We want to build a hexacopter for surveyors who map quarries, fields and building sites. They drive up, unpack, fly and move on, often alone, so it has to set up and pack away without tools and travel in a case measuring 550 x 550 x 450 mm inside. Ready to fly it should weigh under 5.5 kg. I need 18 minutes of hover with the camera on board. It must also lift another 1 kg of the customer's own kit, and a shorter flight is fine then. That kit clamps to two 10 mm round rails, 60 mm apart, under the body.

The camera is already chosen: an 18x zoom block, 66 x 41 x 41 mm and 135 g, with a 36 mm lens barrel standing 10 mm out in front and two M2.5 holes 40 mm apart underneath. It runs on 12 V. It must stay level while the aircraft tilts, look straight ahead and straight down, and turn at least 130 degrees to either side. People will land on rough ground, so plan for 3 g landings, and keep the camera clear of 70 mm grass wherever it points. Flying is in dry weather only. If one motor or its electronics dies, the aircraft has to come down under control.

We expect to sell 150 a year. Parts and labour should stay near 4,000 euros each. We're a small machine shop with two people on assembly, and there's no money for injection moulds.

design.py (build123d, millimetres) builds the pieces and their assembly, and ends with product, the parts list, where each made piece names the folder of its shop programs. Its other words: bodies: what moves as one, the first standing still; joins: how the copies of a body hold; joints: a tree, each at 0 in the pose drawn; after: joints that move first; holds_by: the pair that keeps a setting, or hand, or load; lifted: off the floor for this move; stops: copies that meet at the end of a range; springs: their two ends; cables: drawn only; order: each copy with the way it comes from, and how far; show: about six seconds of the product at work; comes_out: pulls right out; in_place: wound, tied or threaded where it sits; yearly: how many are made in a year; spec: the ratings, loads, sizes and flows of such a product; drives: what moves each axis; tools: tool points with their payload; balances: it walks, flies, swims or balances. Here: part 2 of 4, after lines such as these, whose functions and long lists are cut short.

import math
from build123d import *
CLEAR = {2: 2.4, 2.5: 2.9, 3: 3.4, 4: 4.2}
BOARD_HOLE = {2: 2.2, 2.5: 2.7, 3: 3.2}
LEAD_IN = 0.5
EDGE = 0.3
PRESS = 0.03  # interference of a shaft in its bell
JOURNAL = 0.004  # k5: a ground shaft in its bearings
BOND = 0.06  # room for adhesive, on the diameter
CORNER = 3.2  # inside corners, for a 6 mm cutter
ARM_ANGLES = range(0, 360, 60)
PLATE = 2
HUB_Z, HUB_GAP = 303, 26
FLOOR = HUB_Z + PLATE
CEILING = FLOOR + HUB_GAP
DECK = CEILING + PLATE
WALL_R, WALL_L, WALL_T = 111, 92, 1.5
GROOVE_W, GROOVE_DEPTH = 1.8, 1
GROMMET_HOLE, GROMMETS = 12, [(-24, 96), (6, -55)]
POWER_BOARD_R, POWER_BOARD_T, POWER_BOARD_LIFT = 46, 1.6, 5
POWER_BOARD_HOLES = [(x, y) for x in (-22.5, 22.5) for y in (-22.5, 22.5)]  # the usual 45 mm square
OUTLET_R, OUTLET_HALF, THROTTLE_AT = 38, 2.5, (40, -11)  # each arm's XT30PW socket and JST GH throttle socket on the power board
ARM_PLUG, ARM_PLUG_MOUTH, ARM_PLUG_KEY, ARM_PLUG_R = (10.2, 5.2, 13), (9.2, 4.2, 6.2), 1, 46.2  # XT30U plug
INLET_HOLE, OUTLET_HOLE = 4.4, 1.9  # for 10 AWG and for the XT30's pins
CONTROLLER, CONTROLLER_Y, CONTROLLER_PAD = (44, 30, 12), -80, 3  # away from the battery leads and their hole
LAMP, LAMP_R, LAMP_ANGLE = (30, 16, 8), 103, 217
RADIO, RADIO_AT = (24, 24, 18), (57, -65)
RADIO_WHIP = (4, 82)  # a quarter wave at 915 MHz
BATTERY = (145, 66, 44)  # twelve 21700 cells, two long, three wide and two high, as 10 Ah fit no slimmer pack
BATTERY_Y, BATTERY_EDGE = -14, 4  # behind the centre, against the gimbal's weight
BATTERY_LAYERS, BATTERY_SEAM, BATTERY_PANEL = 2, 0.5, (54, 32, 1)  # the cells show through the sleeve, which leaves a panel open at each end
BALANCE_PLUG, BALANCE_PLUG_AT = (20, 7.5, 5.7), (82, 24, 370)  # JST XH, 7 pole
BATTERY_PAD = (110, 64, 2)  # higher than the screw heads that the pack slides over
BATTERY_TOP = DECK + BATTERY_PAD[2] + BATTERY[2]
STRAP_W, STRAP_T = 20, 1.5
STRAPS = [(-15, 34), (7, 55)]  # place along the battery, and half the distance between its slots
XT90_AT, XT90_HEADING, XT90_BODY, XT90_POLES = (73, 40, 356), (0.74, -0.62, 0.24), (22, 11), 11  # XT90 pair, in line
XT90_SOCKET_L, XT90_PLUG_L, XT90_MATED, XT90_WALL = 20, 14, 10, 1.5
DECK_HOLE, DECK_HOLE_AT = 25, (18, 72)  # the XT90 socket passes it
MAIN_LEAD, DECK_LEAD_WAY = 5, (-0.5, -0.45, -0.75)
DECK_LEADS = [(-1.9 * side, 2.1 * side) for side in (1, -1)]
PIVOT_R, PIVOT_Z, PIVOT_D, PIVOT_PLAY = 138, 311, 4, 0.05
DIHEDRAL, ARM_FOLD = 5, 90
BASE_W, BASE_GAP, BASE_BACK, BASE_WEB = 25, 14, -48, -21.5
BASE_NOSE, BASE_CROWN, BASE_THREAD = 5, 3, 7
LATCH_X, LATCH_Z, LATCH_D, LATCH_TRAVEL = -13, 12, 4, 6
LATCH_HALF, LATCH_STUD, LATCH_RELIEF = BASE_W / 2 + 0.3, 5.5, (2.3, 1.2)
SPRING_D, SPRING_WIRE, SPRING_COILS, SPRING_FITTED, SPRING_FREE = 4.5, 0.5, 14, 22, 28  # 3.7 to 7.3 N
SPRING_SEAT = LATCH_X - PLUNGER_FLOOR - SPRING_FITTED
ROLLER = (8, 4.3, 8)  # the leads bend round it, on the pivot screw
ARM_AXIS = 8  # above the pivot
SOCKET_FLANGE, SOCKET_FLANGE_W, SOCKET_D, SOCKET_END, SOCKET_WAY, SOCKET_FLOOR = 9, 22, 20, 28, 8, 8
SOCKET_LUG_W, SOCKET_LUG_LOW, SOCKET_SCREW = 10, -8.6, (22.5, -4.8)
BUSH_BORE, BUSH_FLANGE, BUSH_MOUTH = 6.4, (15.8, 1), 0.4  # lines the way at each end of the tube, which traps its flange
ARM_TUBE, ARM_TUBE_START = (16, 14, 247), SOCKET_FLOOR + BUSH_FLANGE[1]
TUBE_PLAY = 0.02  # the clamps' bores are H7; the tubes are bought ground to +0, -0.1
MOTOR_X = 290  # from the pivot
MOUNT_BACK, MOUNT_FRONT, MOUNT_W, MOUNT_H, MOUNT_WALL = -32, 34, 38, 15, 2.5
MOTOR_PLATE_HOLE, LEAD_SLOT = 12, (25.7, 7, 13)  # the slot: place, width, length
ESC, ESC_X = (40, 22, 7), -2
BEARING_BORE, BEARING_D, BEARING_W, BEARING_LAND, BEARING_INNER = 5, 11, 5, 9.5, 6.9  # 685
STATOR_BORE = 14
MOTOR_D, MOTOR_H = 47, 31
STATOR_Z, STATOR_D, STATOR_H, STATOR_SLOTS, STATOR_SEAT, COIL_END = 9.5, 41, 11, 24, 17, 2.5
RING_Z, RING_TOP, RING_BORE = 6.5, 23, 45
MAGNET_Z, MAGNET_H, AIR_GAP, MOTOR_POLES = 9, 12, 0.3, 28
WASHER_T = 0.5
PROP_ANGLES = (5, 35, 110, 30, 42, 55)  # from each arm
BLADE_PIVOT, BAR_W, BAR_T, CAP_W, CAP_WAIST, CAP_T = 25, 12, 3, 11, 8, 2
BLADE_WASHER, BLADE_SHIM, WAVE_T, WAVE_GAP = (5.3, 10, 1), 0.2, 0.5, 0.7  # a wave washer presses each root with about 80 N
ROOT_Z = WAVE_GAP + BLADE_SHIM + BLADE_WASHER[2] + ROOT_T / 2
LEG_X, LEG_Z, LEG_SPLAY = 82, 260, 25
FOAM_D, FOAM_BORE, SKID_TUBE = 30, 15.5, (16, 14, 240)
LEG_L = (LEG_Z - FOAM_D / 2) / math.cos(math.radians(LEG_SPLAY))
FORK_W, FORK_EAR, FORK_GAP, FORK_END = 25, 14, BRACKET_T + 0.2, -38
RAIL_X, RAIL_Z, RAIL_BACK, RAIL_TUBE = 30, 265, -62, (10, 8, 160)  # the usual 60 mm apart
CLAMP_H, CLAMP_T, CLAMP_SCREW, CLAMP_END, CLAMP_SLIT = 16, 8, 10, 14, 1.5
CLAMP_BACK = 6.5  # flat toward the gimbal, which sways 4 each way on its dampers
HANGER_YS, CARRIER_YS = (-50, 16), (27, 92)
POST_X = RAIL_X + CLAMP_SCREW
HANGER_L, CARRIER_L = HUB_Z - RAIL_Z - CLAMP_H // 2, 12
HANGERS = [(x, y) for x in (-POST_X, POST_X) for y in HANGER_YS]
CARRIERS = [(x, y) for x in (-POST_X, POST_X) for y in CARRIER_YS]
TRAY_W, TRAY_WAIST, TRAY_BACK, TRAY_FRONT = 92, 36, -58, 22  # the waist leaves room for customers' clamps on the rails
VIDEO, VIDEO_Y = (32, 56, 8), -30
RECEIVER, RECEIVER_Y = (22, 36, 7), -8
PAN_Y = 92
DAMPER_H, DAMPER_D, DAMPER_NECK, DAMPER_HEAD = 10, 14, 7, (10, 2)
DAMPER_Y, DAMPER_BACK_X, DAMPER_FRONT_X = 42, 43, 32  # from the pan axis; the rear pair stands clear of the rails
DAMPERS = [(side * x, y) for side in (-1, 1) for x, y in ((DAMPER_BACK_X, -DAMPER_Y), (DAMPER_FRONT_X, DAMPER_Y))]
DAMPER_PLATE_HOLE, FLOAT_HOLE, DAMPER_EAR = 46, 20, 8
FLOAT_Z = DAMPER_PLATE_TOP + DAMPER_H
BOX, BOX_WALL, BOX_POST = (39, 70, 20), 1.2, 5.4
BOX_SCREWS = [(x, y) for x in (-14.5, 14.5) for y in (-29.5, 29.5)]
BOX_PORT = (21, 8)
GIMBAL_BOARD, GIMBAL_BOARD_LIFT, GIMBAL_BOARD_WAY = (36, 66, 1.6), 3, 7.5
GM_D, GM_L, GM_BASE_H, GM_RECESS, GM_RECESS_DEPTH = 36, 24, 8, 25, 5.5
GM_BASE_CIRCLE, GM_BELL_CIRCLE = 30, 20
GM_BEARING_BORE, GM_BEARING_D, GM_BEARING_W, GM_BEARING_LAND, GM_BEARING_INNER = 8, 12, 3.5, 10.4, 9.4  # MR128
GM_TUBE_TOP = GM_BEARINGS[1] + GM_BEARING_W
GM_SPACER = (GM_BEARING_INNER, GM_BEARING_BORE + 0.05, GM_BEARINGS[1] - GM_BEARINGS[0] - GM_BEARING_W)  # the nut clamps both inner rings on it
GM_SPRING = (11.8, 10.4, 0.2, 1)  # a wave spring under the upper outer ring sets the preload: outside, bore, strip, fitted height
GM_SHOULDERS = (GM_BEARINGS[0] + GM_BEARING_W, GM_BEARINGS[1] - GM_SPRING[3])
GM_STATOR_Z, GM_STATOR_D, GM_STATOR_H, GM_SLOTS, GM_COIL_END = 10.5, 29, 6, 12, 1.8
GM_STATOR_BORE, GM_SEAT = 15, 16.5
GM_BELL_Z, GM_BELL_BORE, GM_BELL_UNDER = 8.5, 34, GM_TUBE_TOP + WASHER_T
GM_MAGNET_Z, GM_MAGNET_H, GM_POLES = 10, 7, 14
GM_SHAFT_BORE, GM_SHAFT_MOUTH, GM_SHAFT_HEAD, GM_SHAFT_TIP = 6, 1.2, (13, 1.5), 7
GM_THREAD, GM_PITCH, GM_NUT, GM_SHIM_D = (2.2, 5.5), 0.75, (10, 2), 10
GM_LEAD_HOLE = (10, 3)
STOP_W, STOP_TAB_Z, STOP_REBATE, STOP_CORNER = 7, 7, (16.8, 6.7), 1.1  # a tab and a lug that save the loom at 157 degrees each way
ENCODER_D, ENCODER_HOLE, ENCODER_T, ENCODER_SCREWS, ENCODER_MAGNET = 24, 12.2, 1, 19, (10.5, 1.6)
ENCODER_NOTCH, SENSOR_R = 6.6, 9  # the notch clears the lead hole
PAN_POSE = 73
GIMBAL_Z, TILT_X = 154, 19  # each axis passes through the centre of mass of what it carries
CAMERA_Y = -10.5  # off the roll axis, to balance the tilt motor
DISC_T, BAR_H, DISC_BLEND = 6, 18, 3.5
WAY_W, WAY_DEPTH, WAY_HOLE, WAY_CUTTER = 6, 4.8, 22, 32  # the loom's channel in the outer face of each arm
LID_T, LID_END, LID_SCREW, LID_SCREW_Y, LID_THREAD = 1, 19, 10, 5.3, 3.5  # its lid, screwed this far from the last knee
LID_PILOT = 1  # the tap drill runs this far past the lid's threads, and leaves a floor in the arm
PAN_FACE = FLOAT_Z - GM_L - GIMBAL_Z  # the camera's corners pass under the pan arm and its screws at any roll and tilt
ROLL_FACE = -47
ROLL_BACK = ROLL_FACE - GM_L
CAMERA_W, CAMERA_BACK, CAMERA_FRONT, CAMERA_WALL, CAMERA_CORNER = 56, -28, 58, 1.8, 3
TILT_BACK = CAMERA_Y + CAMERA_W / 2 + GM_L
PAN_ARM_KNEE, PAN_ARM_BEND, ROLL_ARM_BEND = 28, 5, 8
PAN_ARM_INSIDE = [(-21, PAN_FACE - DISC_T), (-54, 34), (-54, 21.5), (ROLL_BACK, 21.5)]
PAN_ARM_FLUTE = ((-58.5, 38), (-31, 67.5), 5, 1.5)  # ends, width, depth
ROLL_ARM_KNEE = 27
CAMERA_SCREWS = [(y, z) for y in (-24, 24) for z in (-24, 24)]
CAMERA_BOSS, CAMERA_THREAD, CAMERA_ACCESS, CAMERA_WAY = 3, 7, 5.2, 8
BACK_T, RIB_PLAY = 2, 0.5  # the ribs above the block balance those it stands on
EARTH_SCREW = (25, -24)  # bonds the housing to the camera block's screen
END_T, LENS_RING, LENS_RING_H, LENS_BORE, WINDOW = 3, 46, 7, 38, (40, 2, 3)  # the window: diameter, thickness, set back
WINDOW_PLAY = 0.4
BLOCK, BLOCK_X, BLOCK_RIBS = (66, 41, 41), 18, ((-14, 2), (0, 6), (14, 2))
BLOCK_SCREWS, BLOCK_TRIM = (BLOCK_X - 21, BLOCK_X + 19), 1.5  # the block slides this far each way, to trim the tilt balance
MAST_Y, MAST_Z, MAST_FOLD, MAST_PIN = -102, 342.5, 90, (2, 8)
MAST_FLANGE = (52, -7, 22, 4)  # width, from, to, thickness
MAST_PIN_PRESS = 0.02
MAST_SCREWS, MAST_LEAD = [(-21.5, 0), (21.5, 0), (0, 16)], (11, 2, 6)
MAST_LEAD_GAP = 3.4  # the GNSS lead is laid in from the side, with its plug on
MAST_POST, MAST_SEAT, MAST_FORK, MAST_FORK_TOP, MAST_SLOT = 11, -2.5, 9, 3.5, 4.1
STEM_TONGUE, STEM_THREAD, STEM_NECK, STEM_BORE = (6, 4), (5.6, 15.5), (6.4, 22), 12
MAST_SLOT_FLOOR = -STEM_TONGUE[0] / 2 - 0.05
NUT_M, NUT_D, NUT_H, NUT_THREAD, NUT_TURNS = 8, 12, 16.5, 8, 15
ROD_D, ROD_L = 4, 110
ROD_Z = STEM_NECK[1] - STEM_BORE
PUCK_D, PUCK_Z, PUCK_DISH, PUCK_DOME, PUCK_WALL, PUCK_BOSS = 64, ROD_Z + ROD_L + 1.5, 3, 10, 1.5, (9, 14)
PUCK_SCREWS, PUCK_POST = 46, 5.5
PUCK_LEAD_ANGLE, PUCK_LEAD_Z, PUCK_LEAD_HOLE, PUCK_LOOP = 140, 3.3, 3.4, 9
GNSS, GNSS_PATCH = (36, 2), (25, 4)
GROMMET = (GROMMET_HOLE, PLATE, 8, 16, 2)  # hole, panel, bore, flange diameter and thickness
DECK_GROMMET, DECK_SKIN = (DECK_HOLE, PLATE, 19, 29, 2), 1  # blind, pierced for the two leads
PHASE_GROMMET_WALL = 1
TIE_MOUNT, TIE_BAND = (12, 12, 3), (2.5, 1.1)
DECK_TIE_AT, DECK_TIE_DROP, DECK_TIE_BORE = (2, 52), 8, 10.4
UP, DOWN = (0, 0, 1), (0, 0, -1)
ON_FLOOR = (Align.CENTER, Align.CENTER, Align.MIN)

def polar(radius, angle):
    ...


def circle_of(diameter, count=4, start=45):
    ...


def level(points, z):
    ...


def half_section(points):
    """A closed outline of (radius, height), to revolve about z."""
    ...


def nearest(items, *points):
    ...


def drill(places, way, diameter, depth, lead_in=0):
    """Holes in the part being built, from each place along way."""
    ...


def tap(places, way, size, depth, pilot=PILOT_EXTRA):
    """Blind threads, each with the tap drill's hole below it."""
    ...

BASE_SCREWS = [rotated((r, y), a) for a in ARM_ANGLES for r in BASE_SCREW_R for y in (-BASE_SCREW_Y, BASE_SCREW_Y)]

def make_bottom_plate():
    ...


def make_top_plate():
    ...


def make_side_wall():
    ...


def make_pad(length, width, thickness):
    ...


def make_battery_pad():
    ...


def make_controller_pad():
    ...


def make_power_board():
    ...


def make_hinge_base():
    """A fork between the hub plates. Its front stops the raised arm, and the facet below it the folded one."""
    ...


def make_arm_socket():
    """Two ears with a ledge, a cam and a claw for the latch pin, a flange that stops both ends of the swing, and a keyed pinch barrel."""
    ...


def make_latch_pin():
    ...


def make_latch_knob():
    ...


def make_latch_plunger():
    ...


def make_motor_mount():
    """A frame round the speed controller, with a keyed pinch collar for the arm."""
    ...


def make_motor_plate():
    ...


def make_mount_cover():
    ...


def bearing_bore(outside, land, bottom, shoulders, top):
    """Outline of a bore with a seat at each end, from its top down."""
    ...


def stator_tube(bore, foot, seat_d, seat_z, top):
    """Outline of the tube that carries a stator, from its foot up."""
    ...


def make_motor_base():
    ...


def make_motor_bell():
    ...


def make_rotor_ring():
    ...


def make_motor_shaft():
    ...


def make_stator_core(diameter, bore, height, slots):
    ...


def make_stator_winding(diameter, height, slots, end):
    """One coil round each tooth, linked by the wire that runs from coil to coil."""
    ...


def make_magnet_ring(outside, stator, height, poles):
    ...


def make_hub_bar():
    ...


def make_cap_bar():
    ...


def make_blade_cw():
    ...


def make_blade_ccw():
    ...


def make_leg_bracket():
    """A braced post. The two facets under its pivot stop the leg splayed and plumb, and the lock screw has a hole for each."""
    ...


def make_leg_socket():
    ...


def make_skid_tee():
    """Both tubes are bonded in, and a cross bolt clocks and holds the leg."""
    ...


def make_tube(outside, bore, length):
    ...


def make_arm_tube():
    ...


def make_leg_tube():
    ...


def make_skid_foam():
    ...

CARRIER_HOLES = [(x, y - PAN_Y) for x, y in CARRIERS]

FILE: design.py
def make_rail_clamp():
    with BuildPart() as clamp:
        with BuildSketch(Plane.XZ):
            Circle(CLAMP_H / 2)
            Rectangle(CLAMP_END, CLAMP_H, align=(Align.MIN, Align.CENTER))
            Rectangle(CLAMP_END, CLAMP_SLIT, align=(Align.MIN, Align.CENTER), mode=Mode.SUBTRACT)
            with Locations((-CLAMP_BACK, 0)):
                Rectangle(CLAMP_H, CLAMP_H, align=(Align.MAX, Align.CENTER), mode=Mode.SUBTRACT)
        extrude(amount=CLAMP_T / 2, both=True)
        drill([(0, CLAMP_T / 2, 0)], (0, -1, 0), RAIL_TUBE[0] + TUBE_PLAY, CLAMP_T, LEAD_IN)
        drill([(CLAMP_SCREW, 0, CLAMP_H / 2)], DOWN, CLEAR[3], CLAMP_H)
    return clamp.part


def make_radio_tray():
    aside = (TRAY_W + TRAY_WAIST) / 2
    with BuildPart() as tray:
        with BuildSketch() as outline:
            with Locations((0, (TRAY_BACK + TRAY_FRONT) / 2)):
                Rectangle(TRAY_W, TRAY_FRONT - TRAY_BACK)
            with Locations(*[(side * aside, sum(HANGER_YS) / 2) for side in (-1, 1)]):  # open along the rails, from clamp to clamp
                Rectangle(TRAY_W, HANGER_YS[1] - HANGER_YS[0] - CLAMP_T, mode=Mode.SUBTRACT)
            fillet(outline.vertices(), CORNER)
        extrude(amount=PLATE)
        drill(level(HANGERS, 0), UP, CLEAR[3], PLATE)
    return tray.part


def make_damper_plate():
    back = CARRIER_HOLES[0][1]
    with BuildPart() as plate:
        with BuildSketch() as outline:
            Polygon((-POST_X, back), (POST_X, back), DAMPERS[2], (POST_X, 0), DAMPERS[3], DAMPERS[1], (-POST_X, 0), DAMPERS[0], align=None)
            offset(amount=DAMPER_EAR)
            Circle(DAMPER_PLATE_HOLE / 2, mode=Mode.SUBTRACT)
            with Locations((0, -DAMPER_Y - DAMPER_EAR)):
                RectangleRounded(40, 28, 8, mode=Mode.SUBTRACT)
        extrude(amount=PLATE)
        drill(level(CARRIER_HOLES, 0), UP, CLEAR[3], PLATE)
        drill(level(DAMPERS, 0), UP, DAMPER_NECK, PLATE)
    return plate.part


def make_floating_plate():
    with BuildPart() as plate:
        with BuildSketch() as outline:
            for x, y in DAMPERS[2:]:
                SlotCenterPoint((0, y), (x, y), 2 * DAMPER_EAR)
            Rectangle(BOX[0], 2 * DAMPER_Y)
            fillet(outline.vertices().filter_by(lambda v: abs(abs(v.X) - BOX[0] / 2) < 0.01), DAMPER_EAR)
            Circle(FLOAT_HOLE / 2, mode=Mode.SUBTRACT)
        extrude(amount=PLATE)
        drill(level(DAMPERS, 0), UP, DAMPER_NECK, PLATE)
        drill(level(circle_of(GM_BASE_CIRCLE) + BOX_SCREWS, 0), UP, CLEAR[2.5], PLATE)
    return plate.part


def make_gimbal_board():
    with BuildPart() as board:
        with BuildSketch():
            RectangleRounded(*GIMBAL_BOARD[:2], 2)
        extrude(amount=GIMBAL_BOARD[2])
        drill(level(BOX_SCREWS, 0), UP, BOARD_HOLE[2.5], GIMBAL_BOARD[2])
        drill([(0, 0, 0)], UP, GIMBAL_BOARD_WAY, GIMBAL_BOARD[2])
    return board.part


def make_gimbal_cover():
    board_top = GIMBAL_BOARD_LIFT + GIMBAL_BOARD[2]
    with BuildPart() as cover:
        with BuildSketch():
            RectangleRounded(*BOX[:2], 3.5)
        extrude(amount=BOX[2])
        fillet(cover.edges().group_by(Axis.Z)[-1], 2)
        with BuildSketch():
            RectangleRounded(BOX[0] - 2 * BOX_WALL, BOX[1] - 2 * BOX_WALL, 2)
        extrude(amount=BOX[2] - BOX_WALL, mode=Mode.SUBTRACT)
        with Locations(*level(BOX_SCREWS, board_top)):
            Cylinder(BOX_POST / 2, BOX[2] - BOX_WALL - board_top, align=ON_FLOOR)
        drill(level(BOX_SCREWS, board_top), UP, 1.7, 8)
        with Locations((0, 0, board_top)):  # a port for plugs at each end
            Box(BOX_PORT[0], BOX[1], BOX_PORT[1], align=ON_FLOOR, mode=Mode.SUBTRACT)
    return cover.part


# ================================================================ gimbal motor
def make_gimbal_base():
    with BuildPart() as base:
        revolve(half_section([(GM_RECESS / 2, 0), (GM_D / 2, 0), (GM_D / 2, GM_BASE_H), *stator_tube(GM_STATOR_BORE, GM_BASE_H, GM_SEAT, GM_STATOR_Z, GM_TUBE_TOP),
                              *bearing_bore(GM_BEARING_D, GM_BEARING_LAND, GM_RECESS_DEPTH, GM_SHOULDERS, GM_TUBE_TOP), (GM_RECESS / 2, GM_RECESS_DEPTH)]), Axis.Z)
        with BuildSketch(Plane.XY.offset(STOP_REBATE[1])) as rebate:
            Circle(GM_D / 2 + 2)
            Circle(STOP_REBATE[0], mode=Mode.SUBTRACT)
            Rectangle(GM_D, STOP_W, align=(Align.MAX, Align.CENTER), mode=Mode.SUBTRACT)
            fillet(nearest(rebate.vertices(), (-STOP_REBATE[0], -STOP_W / 2), (-STOP_REBATE[0], STOP_W / 2)), STOP_CORNER)
        extrude(amount=GM_BASE_H, mode=Mode.SUBTRACT)
        drill(level(circle_of(GM_BASE_CIRCLE), 0), UP, 2.5, GM_BASE_H)
        drill(level(circle_of(ENCODER_SCREWS, 2, 0), 0), UP, 2, GM_BASE_H)
        drill([(0, GM_LEAD_HOLE[0], 0)], UP, GM_LEAD_HOLE[1], GM_BASE_H)
    return base.part


def make_gimbal_bell():
    with BuildPart() as bell:
        with Locations((0, 0, STOP_TAB_Z)):
            Cylinder(GM_D / 2, GM_L - STOP_TAB_Z, align=ON_FLOOR)
        chamfer(bell.edges().filter_by(GeomType.CIRCLE).sort_by(Axis.Z)[-1], LEAD_IN)
        drill([(0, 0, STOP_TAB_Z)], UP, GM_BELL_BORE, GM_BELL_UNDER - STOP_TAB_Z)
        with BuildSketch():  # the skirt is cut back, but for the tab
            Circle(GM_D)
            Rectangle(GM_D, STOP_W, align=(Align.MIN, Align.CENTER), mode=Mode.SUBTRACT)
        extrude(amount=GM_BELL_Z, mode=Mode.SUBTRACT)
        drill([(0, 0, GM_L - GM_SHAFT_HEAD[1])], DOWN, GM_BEARING_BORE, GM_L, EDGE)
        drill([(0, 0, GM_L)], DOWN, GM_SHAFT_HEAD[0] + 1, GM_SHAFT_HEAD[1])
        drill(level(circle_of(GM_BELL_CIRCLE), GM_L), DOWN, 2.5, GM_L - GM_BELL_UNDER)
    return bell.part


def make_gimbal_shaft():
    """The piece that is screwed on the bell clamps the shaft's flange, which takes the overhung load off the press fit."""
    r, tight, head, under = (GM_BEARING_BORE + JOURNAL) / 2, (GM_BEARING_BORE + PRESS) / 2, GM_SHAFT_HEAD[0] / 2, GM_L - GM_SHAFT_HEAD[1]
    bore, tip, crest, end = GM_SHAFT_BORE / 2, GM_SHAFT_TIP / 2, GM_BEARING_BORE / 2, GM_THREAD[0] - ENCODER_MAGNET[1]
    with BuildPart() as shaft:
        revolve(half_section([(bore, end + EDGE), (bore + EDGE, end), (tip, end), (tip, GM_THREAD[0]), (crest, GM_THREAD[0] + crest - tip),
                              (crest, GM_THREAD[1]), (r, GM_THREAD[1]), (r, GM_BELL_UNDER), (tight, GM_BELL_UNDER), (tight, under),
                              (head, under), (head, GM_L), (bore + GM_SHAFT_MOUTH, GM_L), (bore, GM_L - GM_SHAFT_MOUTH)]), Axis.Z)
    return shaft.part


def make_bearing_spacer():
    return make_tube(*GM_SPACER)


def make_encoder_board():
    with BuildPart() as board:
        Cylinder(ENCODER_D / 2, ENCODER_T, align=ON_FLOOR)
        drill([(0, 0, 0)], UP, ENCODER_HOLE, ENCODER_T)
        drill(level(circle_of(ENCODER_SCREWS, 2, 0), 0), UP, BOARD_HOLE[2], ENCODER_T)
        drill([(0, -ENCODER_D / 2, 0)], UP, ENCODER_NOTCH, ENCODER_T)
    return board.part


# ================================================================ gimbal arms and camera
PAN_DISC = Plane(origin=(0, 0, PAN_FACE), x_dir=(-1, 0, 0), z_dir=DOWN)
ROLL_BACK_DISC = Plane(origin=(ROLL_BACK, 0, 0), x_dir=UP, z_dir=(-1, 0, 0))
ROLL_DISC = Plane(origin=(ROLL_FACE, 0, 0), x_dir=(0, 1, 0), z_dir=(1, 0, 0))
TILT_DISC = Plane(origin=(TILT_X, TILT_BACK, 0), x_dir=(-1, 0, 0), z_dir=(0, 1, 0))


def disc_places(plane, circle, z=0):
    return [plane.from_local_coords((x, y, z)) for x, y in circle_of(circle)]


def motor_disc(plane, thickness=DISC_T):
    """A motor's seat on an arm; the arm leaves along the plane's x."""
    with BuildSketch(plane) as disc:
        Circle(GM_D / 2)
        Rectangle(GM_D / 2 + 1, BAR_H, align=(Align.MIN, Align.CENTER))
        fillet(nearest(disc.vertices(), (GM_D / 2 - 2, -BAR_H / 2), (GM_D / 2 - 2, BAR_H / 2)), DISC_BLEND)
    extrude(disc.sketch, amount=thickness)


def on_face(face, depth):
    """The corners of an arm's outer face, moved this far into the arm."""
    runs = [(Vector(b) - Vector(a)).normalized() for a, b in zip(face, face[1:])]
    normals = [Vector(run.Y, -run.X) for run in (runs[0], *runs, runs[-1])]
    return [tuple(Vector(point) + (a + b) * depth / (1 + a.dot(b)))[:2] for point, a, b in zip(face, normals, normals[1:])]


def face_strip(plane, face, bend, outer, inner):
    """The band between two depths under an arm's outer face, round its two knees."""
    sides = on_face(face, outer), on_face(face, inner)
    with BuildSketch(plane) as strip:
        Polygon(*sides[0], *reversed(sides[1]), align=None)
        for side, depth in zip(sides, (outer, inner)):
            fillet(nearest(strip.vertices(), *side[1:3]), bend - depth if bend - depth > 1 else CORNER)
    return strip.sketch


def lid_seat(plane, face, bell_end):
    """Where the lid's two small screws stand on the slanted face; its z looks out of the arm."""
    knee, other = (face[2], face[1]) if bell_end else (face[1], face[2])
    run, slant = (Vector(other) - Vector(knee)).normalized(), (Vector(face[2]) - Vector(face[1])).normalized()
    return Plane(origin=plane.from_local_coords(Vector(knee) + run * LID_SCREW), x_dir=plane.z_dir,
                 z_dir=plane.from_local_coords((-slant.Y, slant.X, 0)) - plane.origin)


PAN_ARM_FACE = [(ROLL_BACK - DISC_T, 0), (ROLL_BACK - DISC_T, PAN_ARM_KNEE), (ROLL_BACK - DISC_T + PAN_FACE - PAN_ARM_KNEE, PAN_FACE), (0, PAN_FACE)]
ROLL_ARM_FACE = [(ROLL_FACE, 0), (ROLL_FACE, ROLL_ARM_KNEE), (ROLL_FACE + TILT_BACK + DISC_T - ROLL_ARM_KNEE, TILT_BACK + DISC_T), (TILT_X, TILT_BACK + DISC_T)]
PAN_LID_SEAT, ROLL_LID_SEAT = lid_seat(Plane.XZ, PAN_ARM_FACE, True), lid_seat(Plane.XY, ROLL_ARM_FACE, False)
LID_SCREWS = [(-LID_SCREW_Y, 0), (LID_SCREW_Y, 0)]


def lid_places(seat, z=0):
    return [seat.from_local_coords((x, y, z)) for x, y in LID_SCREWS]


def arm_ways(plane, face, bend, bell_disc, base_disc, seat):
    """The loom's channel from shaft to shaft, which runs out under the bell in its cutter's arc, and the holes of both motors and the lid."""
    extrude(face_strip(plane, face, bend, -1, WAY_DEPTH), amount=WAY_W / 2, both=True, mode=Mode.SUBTRACT)
    with BuildSketch(Plane(origin=bell_disc.offset(WAY_DEPTH - WAY_CUTTER / 2).origin, z_dir=plane.z_dir)) as run_out:
        Circle(WAY_CUTTER / 2)
    extrude(run_out.sketch, amount=WAY_W / 2, both=True, mode=Mode.SUBTRACT)
    drill([base_disc.origin], base_disc.z_dir, WAY_HOLE, DISC_T)
    for disc, circle in ((bell_disc, GM_BELL_CIRCLE), (base_disc, GM_BASE_CIRCLE)):
        drill(disc_places(disc, circle), disc.z_dir, CLEAR[2.5], DISC_T)
    tap(lid_places(seat), -seat.z_dir, 2, LID_THREAD, LID_PILOT)


def make_pan_arm():
    start, end, width, depth = PAN_ARM_FLUTE
    with BuildPart() as arm:
        with BuildSketch(Plane.XZ) as side:
            Polygon(*PAN_ARM_FACE, (0, PAN_FACE - DISC_T), *PAN_ARM_INSIDE, (ROLL_BACK, 0), align=None)
            fillet(nearest(side.vertices(), *PAN_ARM_FACE[1:3]), PAN_ARM_BEND)
            fillet(nearest(side.vertices(), PAN_ARM_INSIDE[1]), 5)
            fillet(nearest(side.vertices(), PAN_ARM_INSIDE[0], PAN_ARM_INSIDE[3]), CORNER)
        extrude(amount=BAR_H / 2, both=True)
        motor_disc(PAN_DISC)
        motor_disc(ROLL_BACK_DISC)
        for side in (-1, 1):
            with BuildSketch(Plane.XZ.offset(side * BAR_H / 2)):
                SlotCenterPoint((Vector(start) + Vector(end)) / 2, end, width)
            extrude(amount=-side * depth, mode=Mode.SUBTRACT)
        arm_ways(Plane.XZ, PAN_ARM_FACE, PAN_ARM_BEND, PAN_DISC, ROLL_BACK_DISC, PAN_LID_SEAT)
    return arm.part


def make_roll_arm():
    inner = on_face(ROLL_ARM_FACE, DISC_T)
    with BuildPart() as arm:
        with BuildSketch() as plan:
            Polygon(*ROLL_ARM_FACE, *reversed(inner), align=None)
            fillet(nearest(plan.vertices(), *ROLL_ARM_FACE[1:3], *inner[1:3]), ROLL_ARM_BEND)
        extrude(amount=BAR_H / 2, both=True)
        motor_disc(ROLL_DISC)
        motor_disc(TILT_DISC)
        arm_ways(Plane.XY, ROLL_ARM_FACE, ROLL_ARM_BEND, ROLL_DISC, TILT_DISC, ROLL_LID_SEAT)
    return arm.part


def make_lid(plane, face, bend, disc, seat):
    """A bent strip over an arm's channel, with a round end that closes the back of the motor."""
    with BuildPart() as lid:
        extrude(face_strip(plane, face, bend, -LID_T, 0), amount=BAR_H / 2, both=True)
        motor_disc(disc.offset(DISC_T), LID_T)
        drill(disc_places(disc, GM_BASE_CIRCLE, DISC_T), disc.z_dir, CLEAR[2.5], LID_T)
        drill(lid_places(seat), seat.z_dir, CLEAR[2], LID_T)
    return lid.part


PAN_LID_FACE, ROLL_LID_FACE = [*PAN_ARM_FACE[:3], (-LID_END, PAN_FACE)], [(ROLL_FACE, LID_END), *ROLL_ARM_FACE[1:]]


def make_pan_arm_lid():
    return make_lid(Plane.XZ, PAN_LID_FACE, PAN_ARM_BEND, ROLL_BACK_DISC, PAN_LID_SEAT)


def make_roll_arm_lid():
    return make_lid(Plane.XY, ROLL_LID_FACE, ROLL_ARM_BEND, TILT_DISC, ROLL_LID_SEAT)


TILT_SCREWS = [(TILT_X + x, z) for x, z in circle_of(GM_BELL_CIRCLE)]


def camera_section():
    """The housing's extrusion: a square tube with screw bosses in its corners and ribs under and over the camera block."""
    inside = CAMERA_W - 2 * CAMERA_WALL
    with BuildSketch() as room:
        Rectangle(inside, inside)
        with Locations(*[(y + math.copysign(CAMERA_BOSS, y), z + math.copysign(CAMERA_BOSS, z)) for y, z in CAMERA_SCREWS]):
            RectangleRounded(4 * CAMERA_BOSS, 4 * CAMERA_BOSS, CAMERA_BOSS, mode=Mode.SUBTRACT)
        for y, width in BLOCK_RIBS:
            with Locations((y, -BLOCK[2] / 2)):
                Rectangle(width, CAMERA_W, align=(Align.CENTER, Align.MAX), mode=Mode.SUBTRACT)
            with Locations((y, BLOCK[2] / 2 + RIB_PLAY)):
                Rectangle(width, CAMERA_W, align=(Align.CENTER, Align.MIN), mode=Mode.SUBTRACT)
    with BuildSketch() as section:
        RectangleRounded(CAMERA_W, CAMERA_W, CAMERA_CORNER)
        add(room.sketch, mode=Mode.SUBTRACT)
    return section.sketch


def make_camera_housing():
    half = CAMERA_W / 2
    with BuildPart() as housing:
        extrude(Plane.YZ.offset(CAMERA_BACK) * camera_section(), amount=CAMERA_FRONT - CAMERA_BACK)
        tap([(CAMERA_FRONT, y, z) for y, z in CAMERA_SCREWS], (-1, 0, 0), 2.5, CAMERA_THREAD)
        tap([(CAMERA_BACK, y, z) for y, z in CAMERA_SCREWS], (1, 0, 0), 2.5, CAMERA_THREAD)
        drill([(x, half, z) for x, z in TILT_SCREWS], (0, -1, 0), CLEAR[2.5], CAMERA_WALL)
        drill([(TILT_X, half, 0)], (0, -1, 0), CAMERA_WAY, CAMERA_WALL)
        tap([(EARTH_SCREW[0], half, EARTH_SCREW[1])], (0, -1, 0), 2, LID_THREAD)
        drill([(x, -half, z) for x, z in TILT_SCREWS], (0, 1, 0), CAMERA_ACCESS, CAMERA_WALL)  # for the driver
        with BuildSketch(Plane.XY.offset(-half)):
            with Locations(*[(x, 0) for x in BLOCK_SCREWS]):
                SlotCenterToCenter(2 * BLOCK_TRIM, CLEAR[2.5])
        extrude(amount=half - BLOCK[2] / 2, mode=Mode.SUBTRACT)
    return housing.part


def camera_end(thickness):
    with BuildPart() as end:
        with BuildSketch():
            RectangleRounded(CAMERA_W, CAMERA_W, CAMERA_CORNER)
        extrude(amount=thickness)
        drill(level(CAMERA_SCREWS, 0), UP, CLEAR[2.5], thickness)
    return end.part


def make_camera_back():
    return camera_end(BACK_T)


def make_camera_front():
    top = END_T + LENS_RING_H
    with BuildPart() as front:
        add(camera_end(END_T))
        Cylinder(LENS_RING / 2, top, align=ON_FLOOR)
        chamfer(front.edges().filter_by(GeomType.CIRCLE).sort_by(Axis.Z)[-1], LEAD_IN)
        drill([(0, 0, 0)], UP, LENS_BORE, top)
        drill([(0, 0, top)], DOWN, WINDOW[0] + WINDOW_PLAY, WINDOW[1] + WINDOW[2], LEAD_IN)
    return front.part

# ================================================================ mast
def make_mast_foot():
    width, back, front, thickness = MAST_FLANGE
    top = CEILING - MAST_Z
    with BuildPart() as foot:
        with BuildSketch(Plane.XY.offset(top)):
            with Locations((0, (back + front) / 2)):
                RectangleRounded(width, front - back, 4)
        extrude(amount=-thickness)
        with Locations((0, 0, top)):
            Cylinder(MAST_POST / 2, MAST_SEAT - top, align=ON_FLOOR)
            Cylinder(MAST_FORK / 2, MAST_FORK_TOP - top, align=ON_FLOOR)
        with Locations((0, 0, MAST_SLOT_FLOOR)):
            Box(MAST_SLOT, 2 * MAST_POST, MAST_POST, align=ON_FLOOR, mode=Mode.SUBTRACT)
        drill([(-MAST_FORK / 2, 0, 0)], (1, 0, 0), MAST_PIN[0] - MAST_PIN_PRESS, MAST_FORK)
        drill(level(MAST_SCREWS, top), DOWN, 3, thickness)
        drill([(*MAST_LEAD[:2], top)], DOWN, MAST_LEAD[2], thickness, LEAD_IN)
        with Locations((*MAST_LEAD[:2], top)):
            Box(MAST_LEAD_GAP, width, thickness, align=(Align.CENTER, Align.MAX, Align.MAX), mode=Mode.SUBTRACT)
    return foot.part


def make_mast_stem():
    """Its tongue is round behind and square in front, so it folds backward only."""
    r, (start, end), (neck, top) = STEM_TONGUE[0] / 2, STEM_THREAD, STEM_NECK
    with BuildPart() as stem:
        revolve(half_section([(0, -r), (r, -r), (r, start), (NUT_M / 2, start), (NUT_M / 2, end - (NUT_M - neck) / 2), (neck / 2, end),
                              (neck / 2, top), (0, top)]), Axis.Z)
        with BuildSketch(Plane.XZ):
            with Locations(*[(side * (STEM_TONGUE[1] / 2 + r), start) for side in (-1, 1)]):
                Rectangle(2 * r, 4 * r, align=(Align.CENTER, Align.MAX))
        extrude(amount=r, both=True, mode=Mode.SUBTRACT)
        with BuildSketch(Plane.YZ):
            Rectangle(r, r, align=(Align.MAX, Align.MAX))
            Circle(r, mode=Mode.SUBTRACT)
        extrude(amount=r, both=True, mode=Mode.SUBTRACT)
        drill([(-r, 0, 0)], (1, 0, 0), MAST_PIN[0] + PIVOT_PLAY, 2 * r)
        drill([(0, 0, top)], DOWN, ROD_D + 0.1, STEM_BORE)
    return stem.part


def make_mast_collar():
    with BuildPart() as collar:
        Cylinder(NUT_D / 2, NUT_H, align=ON_FLOOR)
        chamfer(collar.edges().filter_by(GeomType.CIRCLE).sort_by(Axis.Z)[-1], 1)
        drill([(0, 0, 0)], UP, NUT_M, NUT_H)
        drill([(0, 0, 0)], UP, MAST_FORK + 0.1, NUT_H - NUT_THREAD, EDGE)
    return collar.part


PUCK_HOLES = circle_of(PUCK_SCREWS, 3, 90)


def puck_lead_hole():
    """Half of it lies in the base and half in the dome."""
    drill([(*polar(PUCK_SCREWS / 2, PUCK_LEAD_ANGLE), PUCK_LEAD_Z)], (*polar(1, PUCK_LEAD_ANGLE), 0), PUCK_LEAD_HOLE, PUCK_D / 2)


def make_puck_base():
    r, (boss, depth) = PUCK_D / 2, PUCK_BOSS
    with BuildPart() as base:
        revolve(half_section([(0, -depth), (boss / 2, -depth), (boss / 2 + 1, -2), (boss / 2 + 3, 0), (r - 2, 0), (r, PUCK_DISH - 1), (r, PUCK_DISH),
                              (r - PUCK_WALL - 0.3, PUCK_DISH), (r - PUCK_WALL - 0.3, PUCK_DISH + 1), (r - 3, PUCK_DISH + 1), (r - 3, PUCK_WALL),
                              (0, PUCK_WALL)]), Axis.Z)
        drill([(0, 0, -depth)], UP, ROD_D + 0.2, depth - (PUCK_Z - ROD_Z - ROD_L), LEAD_IN)
        drill(level(PUCK_HOLES, 0), UP, CLEAR[2], PUCK_WALL)
        puck_lead_hole()
    return base.part


def dome_section(radius, height):
    with BuildSketch(Plane.XZ) as section:
        with BuildLine():
            Polyline((0, PUCK_DISH + height), (0, PUCK_DISH), (radius, PUCK_DISH), (radius, PUCK_DISH + 1.2))
            Spline((radius, PUCK_DISH + 1.2), (0.7 * radius, PUCK_DISH + 0.75 * height), (0, PUCK_DISH + height), tangents=((-0.4, 1), (-1, 0)))
        make_face()
    return section.sketch


def make_puck_dome():
    with BuildPart() as dome:
        revolve(dome_section(PUCK_D / 2, PUCK_DOME), Axis.Z)
        revolve(dome_section(PUCK_D / 2 - PUCK_WALL, PUCK_DOME - PUCK_WALL), Axis.Z, mode=Mode.SUBTRACT)
        with Locations(*level(PUCK_HOLES, PUCK_WALL)):
            Cylinder(PUCK_POST / 2, 7.7, align=ON_FLOOR)
        drill(level(PUCK_HOLES, PUCK_WALL), UP, 1.7, 6)
        puck_lead_hole()
    return dome.part


# ================================================================ bought parts
HEADS = {"ISO7380": {2.5: (4.7, 1.4), 3: (5.7, 1.65)}, "ISO4762": {2: (3.8, 2), 3: (5.5, 3)}, "TAPPING": {2.2: (4.2, 1.8)}}


def make_screw(kind, size, length):
    across, high = HEADS[kind][size]
    with BuildPart() as screw:
        with BuildSketch(Plane.XZ):
            with BuildLine():
                rim = high - 0.2 if kind == "ISO4762" else 0.2 * high
                Polyline((0.3 * across, high), (0, high), (0, -length), (size / 2 - EDGE, -length), (size / 2, EDGE - length), (size / 2, 0),
                         (across / 2, 0), (across / 2, rim))
                if kind == "ISO4762":
                    Polyline((across / 2, rim), (across / 2 - 0.2, high), (0.3 * across, high))
                else:
                    RadiusArc((across / 2, rim), (0.3 * across, high), -across / 2)
            make_face()
        revolve(axis=Axis.Z)
        with BuildSketch(Plane.XY.offset(high)):
            RegularPolygon(size / 3, 6, major_radius=False)
        extrude(amount=-0.6 * high, mode=Mode.SUBTRACT)
    return screw.part


def make_shoulder_screw():
    with BuildPart() as screw:
        revolve(half_section([(0, 3), (0, -BASE_W - 6), (1.5, -BASE_W - 6), (1.5, -BASE_W), (PIVOT_D / 2 - 0.01, -BASE_W), (PIVOT_D / 2 - 0.01, 0),
                              (3.5, 0), (3.5, 3)]), Axis.Z)
        with BuildSketch(Plane.XY.offset(3)):
            RegularPolygon(1.25, 6, major_radius=False)
        extrude(amount=-2, mode=Mode.SUBTRACT)
    return screw.part


def make_thumb_screw():
    with BuildPart() as screw:
        revolve(half_section([(0, 3.5), (0, -FORK_W), (2, -FORK_W), (2, 0), (7.5, 0), (8, 0.5), (8, 3), (7.5, 3.5)]), Axis.Z)
    return screw.part


def make_hexagon(flats, height, size, collar=0):
    """A nut or a standoff; collar is the height of a lock nut's insert."""
    with BuildPart() as nut:
        with BuildSketch():
            RegularPolygon(flats / 2, 6, major_radius=False)
        extrude(amount=height - collar)
        if collar:
            Cylinder(flats / 2 - 0.2, height, align=ON_FLOOR)
        drill([(0, 0, 0)], UP, size, height)
    return nut.part


def make_case(size, edge, ports=()):
    """A cased unit; each port is the place and size of a socket in its wall."""
    with BuildPart() as case:
        Box(*size, align=ON_FLOOR)
        fillet(case.edges(), edge)
        for place, port in ports:
            with Locations(place):
                Box(*port, mode=Mode.SUBTRACT)
    return case.part


def make_radio(size, aerials=()):
    """Each aerial is its root, its direction, its diameter and its length."""
    with BuildPart() as radio:
        add(make_case(size, 1, [((0, size[1] / 2, size[2] / 2), (10, 6, 3.5))]))
        for root, heading, diameter, length in aerials:
            with Locations(Plane(origin=root, z_dir=heading)):
                Cylinder(diameter / 2, length, align=ON_FLOOR)
    return radio.part


def make_battery():
    length, width, height = BATTERY
    with BuildPart() as battery:
        add(make_case(BATTERY, BATTERY_EDGE))
        with BuildSketch(Plane.YZ):
            with Locations(*[(side * width / 2, height * k / BATTERY_LAYERS) for side in (-1, 1) for k in range(1, BATTERY_LAYERS)]):
                RegularPolygon(BATTERY_SEAM, 4)
        extrude(amount=length / 2 - 2 * BATTERY_EDGE, both=True, mode=Mode.SUBTRACT)
        for side in (-1, 1):
            with BuildSketch(Plane.YZ.offset(side * length / 2)):
                with Locations((0, height / 2)):
                    RectangleRounded(*BATTERY_PANEL[:2], BATTERY_EDGE)
            extrude(amount=-side * BATTERY_PANEL[2], mode=Mode.SUBTRACT)
    return battery.part


def make_strap(half):
    """Runs over the battery, down through two slots and back under the top plate; z = 0 is the deck."""
    side, top = BATTERY[1] / 2, BATTERY_TOP - DECK
    inside = max(side, half - STRAP_T / 2 - 1)
    with BuildSketch(Plane.YZ) as loop:
        Polygon((inside, -PLATE), (inside, 1), (side, top), (-side, top), (-inside, 1), (-inside, -PLATE), align=None)
        fillet(loop.vertices().group_by(Axis.Y)[-1], BATTERY_EDGE)
    outside = offset(loop.sketch, amount=STRAP_T)
    with BuildPart() as strap:
        extrude(outside, amount=STRAP_W / 2, both=True)
        extrude(loop.sketch, amount=STRAP_W / 2, both=True, mode=Mode.SUBTRACT)
    return strap.part


def make_xt90_socket():
    with BuildPart() as socket:
        with BuildSketch():
            RectangleRounded(*XT90_BODY, 2)
        extrude(amount=-XT90_SOCKET_L)
        with BuildSketch():
            Rectangle(XT90_BODY[0] - 2 * XT90_WALL, XT90_BODY[1] - 2 * XT90_WALL)
        extrude(amount=-XT90_MATED, mode=Mode.SUBTRACT)
    return socket.part


def make_xt90_plug():
    with BuildPart() as plug:
        with BuildSketch():
            RectangleRounded(*XT90_BODY, 2)
        extrude(amount=XT90_PLUG_L)
        with BuildSketch():
            Rectangle(XT90_BODY[0] - 2 * XT90_WALL + 2 * PRESS, XT90_BODY[1] - 2 * XT90_WALL + 2 * PRESS)
        extrude(amount=-XT90_MATED)
    return plug.part


def xt30_section(width, height):
    with BuildSketch(Plane.YZ) as section:
        Rectangle(width, height)
        chamfer(section.vertices().group_by(Axis.X)[0], ARM_PLUG_KEY)
    return section.sketch


def make_arm_plug():
    with BuildPart() as plug:
        extrude(xt30_section(*ARM_PLUG[:2]), amount=ARM_PLUG[2])
        extrude(xt30_section(*ARM_PLUG_MOUTH[:2]), amount=ARM_PLUG_MOUTH[2], mode=Mode.SUBTRACT)
    return plug.part


def make_arm_outlet():
    """x = 0 is the shoulder that the plug meets; two pins bend down through the board."""
    (width, height, depth), back, pin = ARM_PLUG_MOUTH, OUTLET_R - ARM_PLUG_R, OUTLET_HOLE - 0.1
    with BuildPart() as outlet:
        extrude(xt30_section(width + 2 * PRESS, height + 2 * PRESS), amount=depth - 0.2)
        extrude(xt30_section(*ARM_PLUG[:2]), amount=back + pin)
        with Locations((back, -OUTLET_HALF, 0), (back, OUTLET_HALF, 0)):
            Box(2 * pin + 0.2, pin + 0.2, pin + 0.2)
            Cylinder(pin / 2, ARM_PLUG[1] / 2 + POWER_BOARD_T + 1, align=(Align.CENTER, Align.CENTER, Align.MAX))
    return outlet.part


def make_grommet(hole, panel, bore, flange, lip):
    """z = 0 is the top of its panel."""
    with BuildPart() as grommet:
        with Locations((0, 0, lip / 2), (0, 0, -panel - lip / 2)):
            Cylinder(flange / 2, lip)
        fillet(grommet.edges(), 0.4 * lip)
        with Locations((0, 0, -panel / 2)):
            Cylinder(hole / 2, panel)
        drill([(0, 0, lip)], DOWN, bore, panel + 2 * lip)
        fillet(grommet.edges().filter_by(GeomType.CIRCLE).filter_by(lambda edge: abs(edge.radius - bore / 2) < 0.01), 0.2 * lip)
    return grommet.part


def make_deck_grommet():
    with BuildPart() as grommet:
        add(make_grommet(*DECK_GROMMET))
        with Locations((0, 0, -PLATE / 2)):
            Cylinder(DECK_HOLE / 2 - 1, DECK_SKIN)
        with Locations(*[Plane(origin=(x, y, -PLATE / 2), z_dir=DECK_LEAD_WAY) for x, y in DECK_LEADS]):
            Cylinder(MAIN_LEAD / 2, 2 * MAIN_LEAD, mode=Mode.SUBTRACT)
    return grommet.part


def make_phase_grommet():
    """z = 0 is the top of its panel."""
    (_, width, length), wall = LEAD_SLOT, PHASE_GROMMET_WALL
    with BuildPart() as grommet:
        for grow, start, height in ((0, -PLATE, PLATE), (2 * wall, 0, wall), (2 * wall, -PLATE - wall, wall)):
            with BuildSketch(Plane.XY.offset(start)):
                SlotOverall(length + grow, width + grow, rotation=90)
                SlotOverall(length - 2 * wall, width - 2 * wall, rotation=90, mode=Mode.SUBTRACT)
            extrude(amount=height)
        fillet([edge for end in (0, -1) for edge in grommet.edges().group_by(Axis.Z)[end]], 0.4 * wall)
    return grommet.part


def make_lead_bush():
    bore, outside, length, (flange, lip) = BUSH_BORE / 2, (SOCKET_WAY - 0.1) / 2, SOCKET_FLOOR - BASE_NOSE, BUSH_FLANGE
    with BuildPart() as bush:
        revolve(half_section([(bore, -length), (outside - EDGE, -length), (outside, EDGE - length), (outside, 0), (flange / 2, 0), (flange / 2, lip),
                              (bore, lip)]), Axis.Z)
        fillet(bush.edges().filter_by(GeomType.CIRCLE).filter_by(lambda edge: abs(edge.radius - bore) < 0.01), BUSH_MOUTH)
    return bush.part


def make_wave_spring(outside, bore, strip, height):
    """One open turn with three waves."""
    with BuildPart() as spring:
        for angle in range(0, 351, 10):
            with BuildSketch(Plane.XZ.rotated((0, 0, angle))):
                with Locations(((outside + bore) / 4, (height - (height - strip) * math.cos(math.radians(3 * (angle - 30)))) / 2)):
                    Rectangle((outside - bore) / 2, strip)
        loft()
    return spring.part


def make_lead_tie(height, bore):
    """A cable tie drawn tight through its mount."""
    with BuildPart() as tie:
        add(make_pad(*TIE_MOUNT))
        with BuildSketch(Plane.YZ):
            with Locations((0, height)):
                Circle(bore / 2 + TIE_BAND[1])
                Circle(bore / 2, mode=Mode.SUBTRACT)
        extrude(amount=TIE_BAND[0] / 2, both=True)
    return tie.part


def make_damper():
    neck, (head, high) = DAMPER_NECK / 2, DAMPER_HEAD
    with BuildPart() as damper:
        with BuildSketch(Plane.XZ):
            with BuildLine():
                Polyline((head / 2, 0), (neck, 0), (neck, -PLATE), (head / 2, -PLATE), (head / 2 - 1, -PLATE - high), (2, -PLATE - high),
                         (2, DAMPER_H + PLATE + high), (head / 2 - 1, DAMPER_H + PLATE + high), (head / 2, DAMPER_H + PLATE), (neck, DAMPER_H + PLATE),
                         (neck, DAMPER_H), (head / 2, DAMPER_H))
                ThreePointArc((head / 2, DAMPER_H), (DAMPER_D / 2, DAMPER_H / 2), (head / 2, 0))
            make_face()
        revolve(axis=Axis.Z)
    return damper.part


def make_camera_block():
    with BuildPart() as block:
        Box(*BLOCK)
        chamfer(block.edges().filter_by(Axis.X), 2)
        with Locations(Plane.YZ.offset(BLOCK[0] / 2)):
            Cylinder(LENS_BORE / 2 - 1, 10, align=ON_FLOOR)
        drill([(BLOCK[0] / 2 + 10, 0, 0)], (-1, 0, 0), LENS_BORE - 8, 2)
        drill([(x - BLOCK_X, 0, -BLOCK[2] / 2) for x in BLOCK_SCREWS], UP, 2.5, 6)
    return block.part


def make_gnss_module():
    with BuildPart() as module:
        Cylinder(GNSS[0] / 2 + 1, GNSS[1], align=ON_FLOOR)
        with Locations((0, 0, GNSS[1])):
            Box(GNSS_PATCH[0], GNSS_PATCH[0], GNSS_PATCH[1], align=ON_FLOOR)
    return module.part


# ================================================================ places
OVER = Rot(180, 0, 0)
ALONG_X, ALONG_Y, AGAINST_Y = Rot(0, 90, 0), Rot(-90, 0, 0), Rot(90, 0, 0)
HINGES = [Rot(0, 0, a) * Pos(PIVOT_R, 0, PIVOT_Z) for a in ARM_ANGLES]
ARM_PLUGS = [Rot(0, 0, a) * Pos(ARM_PLUG_R, 0, FLOOR + POWER_BOARD_LIFT + POWER_BOARD_T + ARM_PLUG[1] / 2) for a in ARM_ANGLES]
LATCHES = [hinge * Pos(LATCH_X, 0, LATCH_Z) for hinge in HINGES]
ARMS = [hinge * Rot(0, -DIHEDRAL, 0) for hinge in HINGES]
MOUNTS = [arm * Pos(MOTOR_X, 0, ARM_AXIS) for arm in ARMS]
MOTORS = [mount * Pos(0, 0, MOUNT_H / 2 + PLATE) for mount in MOUNTS]
ROTORS = [motor * Rot(0, 0, a) for motor, a in zip(MOTORS, PROP_ANGLES)]
BLADES = [[rotor * Rot(0, 0, a) * Pos(BLADE_PIVOT, 0, MOTOR_H + BAR_T + ROOT_Z) for a in (0, 180)] for rotor in ROTORS]
BRACKETS = [Rot(0, 0, a) * Pos(LEG_X, 0, LEG_Z) for a in (0, 180)]
LEGS = [bracket * Rot(0, -LEG_SPLAY, 0) for bracket in BRACKETS]
TEES = [leg * Pos(0, 0, -LEG_L) for leg in LEGS]
CLAMPS = [Pos(math.copysign(RAIL_X, x), y, RAIL_Z) * Rot(0, 0, 0 if x > 0 else 180) for x, y in HANGERS + CARRIERS]
XT90 = Plane(origin=XT90_AT, x_dir=(-XT90_HEADING[1], XT90_HEADING[0], 0), z_dir=XT90_HEADING).location
FLOAT = Pos(0, PAN_Y, FLOAT_Z)
GIMBAL = Pos(0, PAN_Y, GIMBAL_Z) * Rot(0, 0, 90 + PAN_POSE)
CAMERA = GIMBAL * Pos(0, CAMERA_Y, 0)
GM_BASES = [FLOAT * Rot(0, 0, 90) * OVER, GIMBAL * ROLL_BACK_DISC.location * OVER, GIMBAL * TILT_DISC.location * OVER]
GM_BELLS = [GIMBAL * Pos(0, 0, PAN_FACE + GM_L) * OVER, *GM_BASES[1:]]
LID_DISCS = [GIMBAL * disc.offset(DISC_T + LID_T).location for disc in (ROLL_BACK_DISC, TILT_DISC)]
PAN_LID, ROLL_LID = LID_SEATS = [GIMBAL * seat.offset(LID_T).location for seat in (PAN_LID_SEAT, ROLL_LID_SEAT)]
CAMERA_ENDS = [CAMERA * Plane.YZ.offset(CAMERA_FRONT).location, CAMERA * Plane.YZ.offset(CAMERA_BACK).location * OVER]
MAST = Pos(0, MAST_Y, MAST_Z)
PUCK = MAST * Pos(0, 0, PUCK_Z)
PUCK_LEAD = PUCK * Rot(0, 0, PUCK_LEAD_ANGLE) * Pos(PUCK_D / 2, 0, PUCK_LEAD_Z)
LAMP_PLACE = Rot(0, 0, LAMP_ANGLE) * Pos(LAMP_R, 0, HUB_Z - LAMP[2]) * Rot(0, 0, 300 - LAMP_ANGLE)
UNDER_BRACKETS = [p for p in BASE_SCREWS if abs(p[1]) < BASE_W]

if __name__ == "__main__":
    m3 = {length: make_screw("ISO7380", 3, length) for length in (4, 6, 8, 10, 12, 14, 20, 25, 30)}
    m25 = {length: make_screw("ISO7380", 2.5, length) for length in (5, 8, 10, 12)}
    pinch_screw, lock_nut, pivot_screw = make_screw("ISO4762", 3, 10), make_hexagon(5.5, 4, 3, 1.6), make_shoulder_screw()
    inner_ring, outer_ring = make_tube(BEARING_INNER, BEARING_BORE, BEARING_W), make_tube(BEARING_D, BEARING_INNER + 0.4, BEARING_W)
    side_wall, hinge_base, arm_socket, motor_mount = make_side_wall(), make_hinge_base(), make_arm_socket(), make_motor_mount()
    latch_pin, latch_knob, latch_plunger = make_latch_pin(), make_latch_knob(), make_latch_plunger()
    latch_spring = make_tube(SPRING_D, SPRING_D - 2 * SPRING_WIRE, SPRING_FITTED)
    arm_tube, motor_plate, mount_cover = make_arm_tube(), make_motor_plate(), make_mount_cover()
    esc, arm_outlet, arm_plug, roller, phase_grommet = make_case(ESC, 1.5), make_arm_outlet(), make_arm_plug(), make_tube(*ROLLER), make_phase_grommet()
    motor_base, motor_bell, rotor_ring, motor_shaft = make_motor_base(), make_motor_bell(), make_rotor_ring(), make_motor_shaft()
    stator_core = make_stator_core(STATOR_D, STATOR_BORE, STATOR_H, STATOR_SLOTS)
    stator_winding = make_stator_winding(STATOR_D, STATOR_H, STATOR_SLOTS, COIL_END)
    magnet_ring, end_washer = make_magnet_ring(RING_BORE, STATOR_D, MAGNET_H, MOTOR_POLES), make_tube(7, 3.2, WASHER_T)
    hub_bar, cap_bar, blade_cw, blade_ccw = make_hub_bar(), make_cap_bar(), make_blade_cw(), make_blade_ccw()
    blade_washer, blade_shim, wave_washer = (make_tube(BLADE_WASHER[1], BLADE_WASHER[0], t) for t in (BLADE_WASHER[2], BLADE_SHIM, WAVE_T))
    leg_bracket, leg_socket, skid_tee, skid_foam = make_leg_bracket(), make_leg_socket(), make_skid_tee(), make_skid_foam()
    leg_tube, skid_tube, rail, thumb_screw = make_leg_tube(), make_tube(*SKID_TUBE), make_tube(*RAIL_TUBE), make_thumb_screw()
    rail_clamp, hanger, carrier = make_rail_clamp(), make_hexagon(5.5, HANGER_L, 3), make_hexagon(5.5, CARRIER_L, 3)
    damper, grommet, lead_bush = make_damper(), make_grommet(*GROMMET), make_lead_bush()
    power_spacer, board_spacer = make_tube(6, 3.2, POWER_BOARD_LIFT), make_tube(5, 2.7, GIMBAL_BOARD_LIFT)
    gimbal_base, gimbal_bell, gimbal_shaft, bearing_spacer = make_gimbal_base(), make_gimbal_bell(), make_gimbal_shaft(), make_bearing_spacer()
    gimbal_inner, gimbal_outer = make_tube(GM_BEARING_INNER, GM_BEARING_BORE, GM_BEARING_W), make_tube(GM_BEARING_D, GM_BEARING_INNER + 0.4, GM_BEARING_W)
    gimbal_core = make_stator_core(GM_STATOR_D, GM_STATOR_BORE, GM_STATOR_H, GM_SLOTS)
    gimbal_winding = make_stator_winding(GM_STATOR_D, GM_STATOR_H, GM_SLOTS, GM_COIL_END)
    gimbal_magnets = make_magnet_ring(GM_BELL_BORE, GM_STATOR_D, GM_MAGNET_H, GM_POLES)
    shim, shaft_nut = make_tube(GM_SHIM_D, GM_BEARING_BORE + 0.1, WASHER_T), make_hexagon(*GM_NUT, GM_BEARING_BORE)
    wave_spring, lid_screw = make_wave_spring(*GM_SPRING), make_screw("ISO4762", 2, 4)
    encoder_board, encoder_screw = make_encoder_board(), make_screw("ISO4762", 2, 3)
    encoder_magnet = make_tube(ENCODER_MAGNET[0], GM_SHAFT_TIP + BOND, ENCODER_MAGNET[1])
    cover_screw, puck_screw = make_screw("TAPPING", 2.2, 13), make_screw("TAPPING", 2.2, 6.5)
    flight_controller = make_case(CONTROLLER, 1.5, [((CONTROLLER[0] / 2, 0, 7), (6, 22, 7)), ((0, CONTROLLER[1] / 2, 7), (36, 6, 7))])
    status_lamp = make_case(LAMP, 1.5, [((LAMP[0] / 2, 0, LAMP[2] / 2), (12, 8.4, 2.6))])  # USB-C socket, for the controller's logs and firmware
    video = make_radio(VIDEO, [((x, 2 - VIDEO[1] / 2, 5), (0.25, -1, down), 3.5, 56) for x, down in ((-6, -0.5), (8, -0.3))])
    receiver = make_radio(RECEIVER, [((x, y, 3), (0.2, -0.8, -1), 1.2, 30) for x, y in ((-8, 8), (6, -4))])
    telemetry = make_radio(RADIO, [((0, 0, 1), DOWN, RADIO_WHIP[0], RADIO_WHIP[1] + 1)])

    assembly = Compound(children=[
        Pos(0, 0, HUB_Z) * make_bottom_plate(),  # Bottom plate-1
        Pos(0, 0, CEILING) * make_top_plate(),  # Top plate-1
        *[Rot(0, 0, a + 120) * Pos(0, WALL_T / 2 - WALL_R, FLOOR - GROOVE_DEPTH) * AGAINST_Y * side_wall for a in ARM_ANGLES],  # Side wall
        *[Pos(x, y, DECK) * m3[8] for x, y in BASE_SCREWS],  # Top screw
        *[Pos(x, y, HUB_Z) * OVER * m3[8] for x, y in BASE_SCREWS if (x, y) not in UNDER_BRACKETS],  # Bottom screw
        *[Pos(x, y, FLOOR) * grommet for x, y in GROMMETS],  # Grommet
        Pos(0, 0, FLOOR + POWER_BOARD_LIFT) * make_power_board(),  # Power board-1
        *[Pos(x, y, FLOOR) * power_spacer for x, y in POWER_BOARD_HOLES],  # Power board spacer
        *[Pos(x, y, FLOOR + POWER_BOARD_LIFT + POWER_BOARD_T) * m3[14] for x, y in POWER_BOARD_HOLES],  # Power board screw
        *[Pos(x, y, HUB_Z) * OVER * lock_nut for x, y in POWER_BOARD_HOLES],  # Power board nut
        *[place * arm_outlet for place in ARM_PLUGS],  # Arm outlet
        *[place * arm_plug for place in ARM_PLUGS],  # Arm plug
        Pos(0, CONTROLLER_Y, FLOOR) * make_controller_pad(),  # Controller pad-1
        Pos(0, CONTROLLER_Y, FLOOR + CONTROLLER_PAD) * flight_controller,  # Flight controller-1
        LAMP_PLACE * status_lamp,  # Status lamp-1
        Pos(*RADIO_AT, HUB_Z - RADIO[2]) * telemetry,  # Telemetry radio-1
        Pos(0, BATTERY_Y, DECK) * make_battery_pad(),  # Battery pad-1
        Pos(0, BATTERY_Y, DECK + BATTERY_PAD[2]) * make_battery(),  # Battery-1
        Pos(*BALANCE_PLUG_AT) * make_case(BALANCE_PLUG, 0.5),  # Balance plug-1
        Pos(STRAPS[0][0], BATTERY_Y, DECK) * make_strap(STRAPS[0][1]),  # Short strap-1
        Pos(STRAPS[1][0], BATTERY_Y, DECK) * make_strap(STRAPS[1][1]),  # Long strap-1
        XT90 * make_xt90_socket(),  # Battery socket-1
        XT90 * make_xt90_plug(),  # Battery plug-1
        Pos(*DECK_HOLE_AT, DECK) * make_deck_grommet(),  # Deck grommet-1
        Pos(*DECK_TIE_AT, CEILING) * Rot(0, 0, 90) * OVER * make_lead_tie(DECK_TIE_DROP, DECK_TIE_BORE),  # Deck cable tie-1

        *[hinge * hinge_base for hinge in HINGES],  # Hinge base
        *[hinge * Pos(0, BASE_W / 2, 0) * ALONG_Y * pivot_screw for hinge in HINGES + BRACKETS],  # Pivot screw
        *[hinge * Pos(0, -BASE_W / 2, 0) * AGAINST_Y * lock_nut for hinge in HINGES + BRACKETS],  # Pivot nut
        *[latch * ALONG_Y * latch_pin for latch in LATCHES],  # Latch pin
        *[latch * way * Pos(0, 0, LATCH_HALF) * latch_knob for latch in LATCHES for way in (ALONG_Y, AGAINST_Y)],  # Latch knob
        *[latch * ALONG_X * latch_plunger for latch in LATCHES],  # Latch plunger
        *[hinge * Pos(SPRING_SEAT, 0, LATCH_Z) * ALONG_X * latch_spring for hinge in HINGES],  # Latch spring
        *[hinge * Pos(0, -ROLLER[2] / 2, 0) * ALONG_Y * roller for hinge in HINGES],  # Lead roller
        *[arm * arm_socket for arm in ARMS],  # Arm socket
        *[arm * Pos(SOCKET_FLOOR, 0, ARM_AXIS) * ALONG_X * lead_bush for arm in ARMS],  # Cable bush
        *[arm * Pos(SOCKET_SCREW[0], SOCKET_LUG_W / 2, SOCKET_SCREW[1]) * ALONG_Y * pinch_screw for arm in ARMS],  # Arm pinch screw
        *[arm * Pos(ARM_TUBE_START, 0, ARM_AXIS) * ALONG_X * arm_tube for arm in ARMS],  # Arm tube
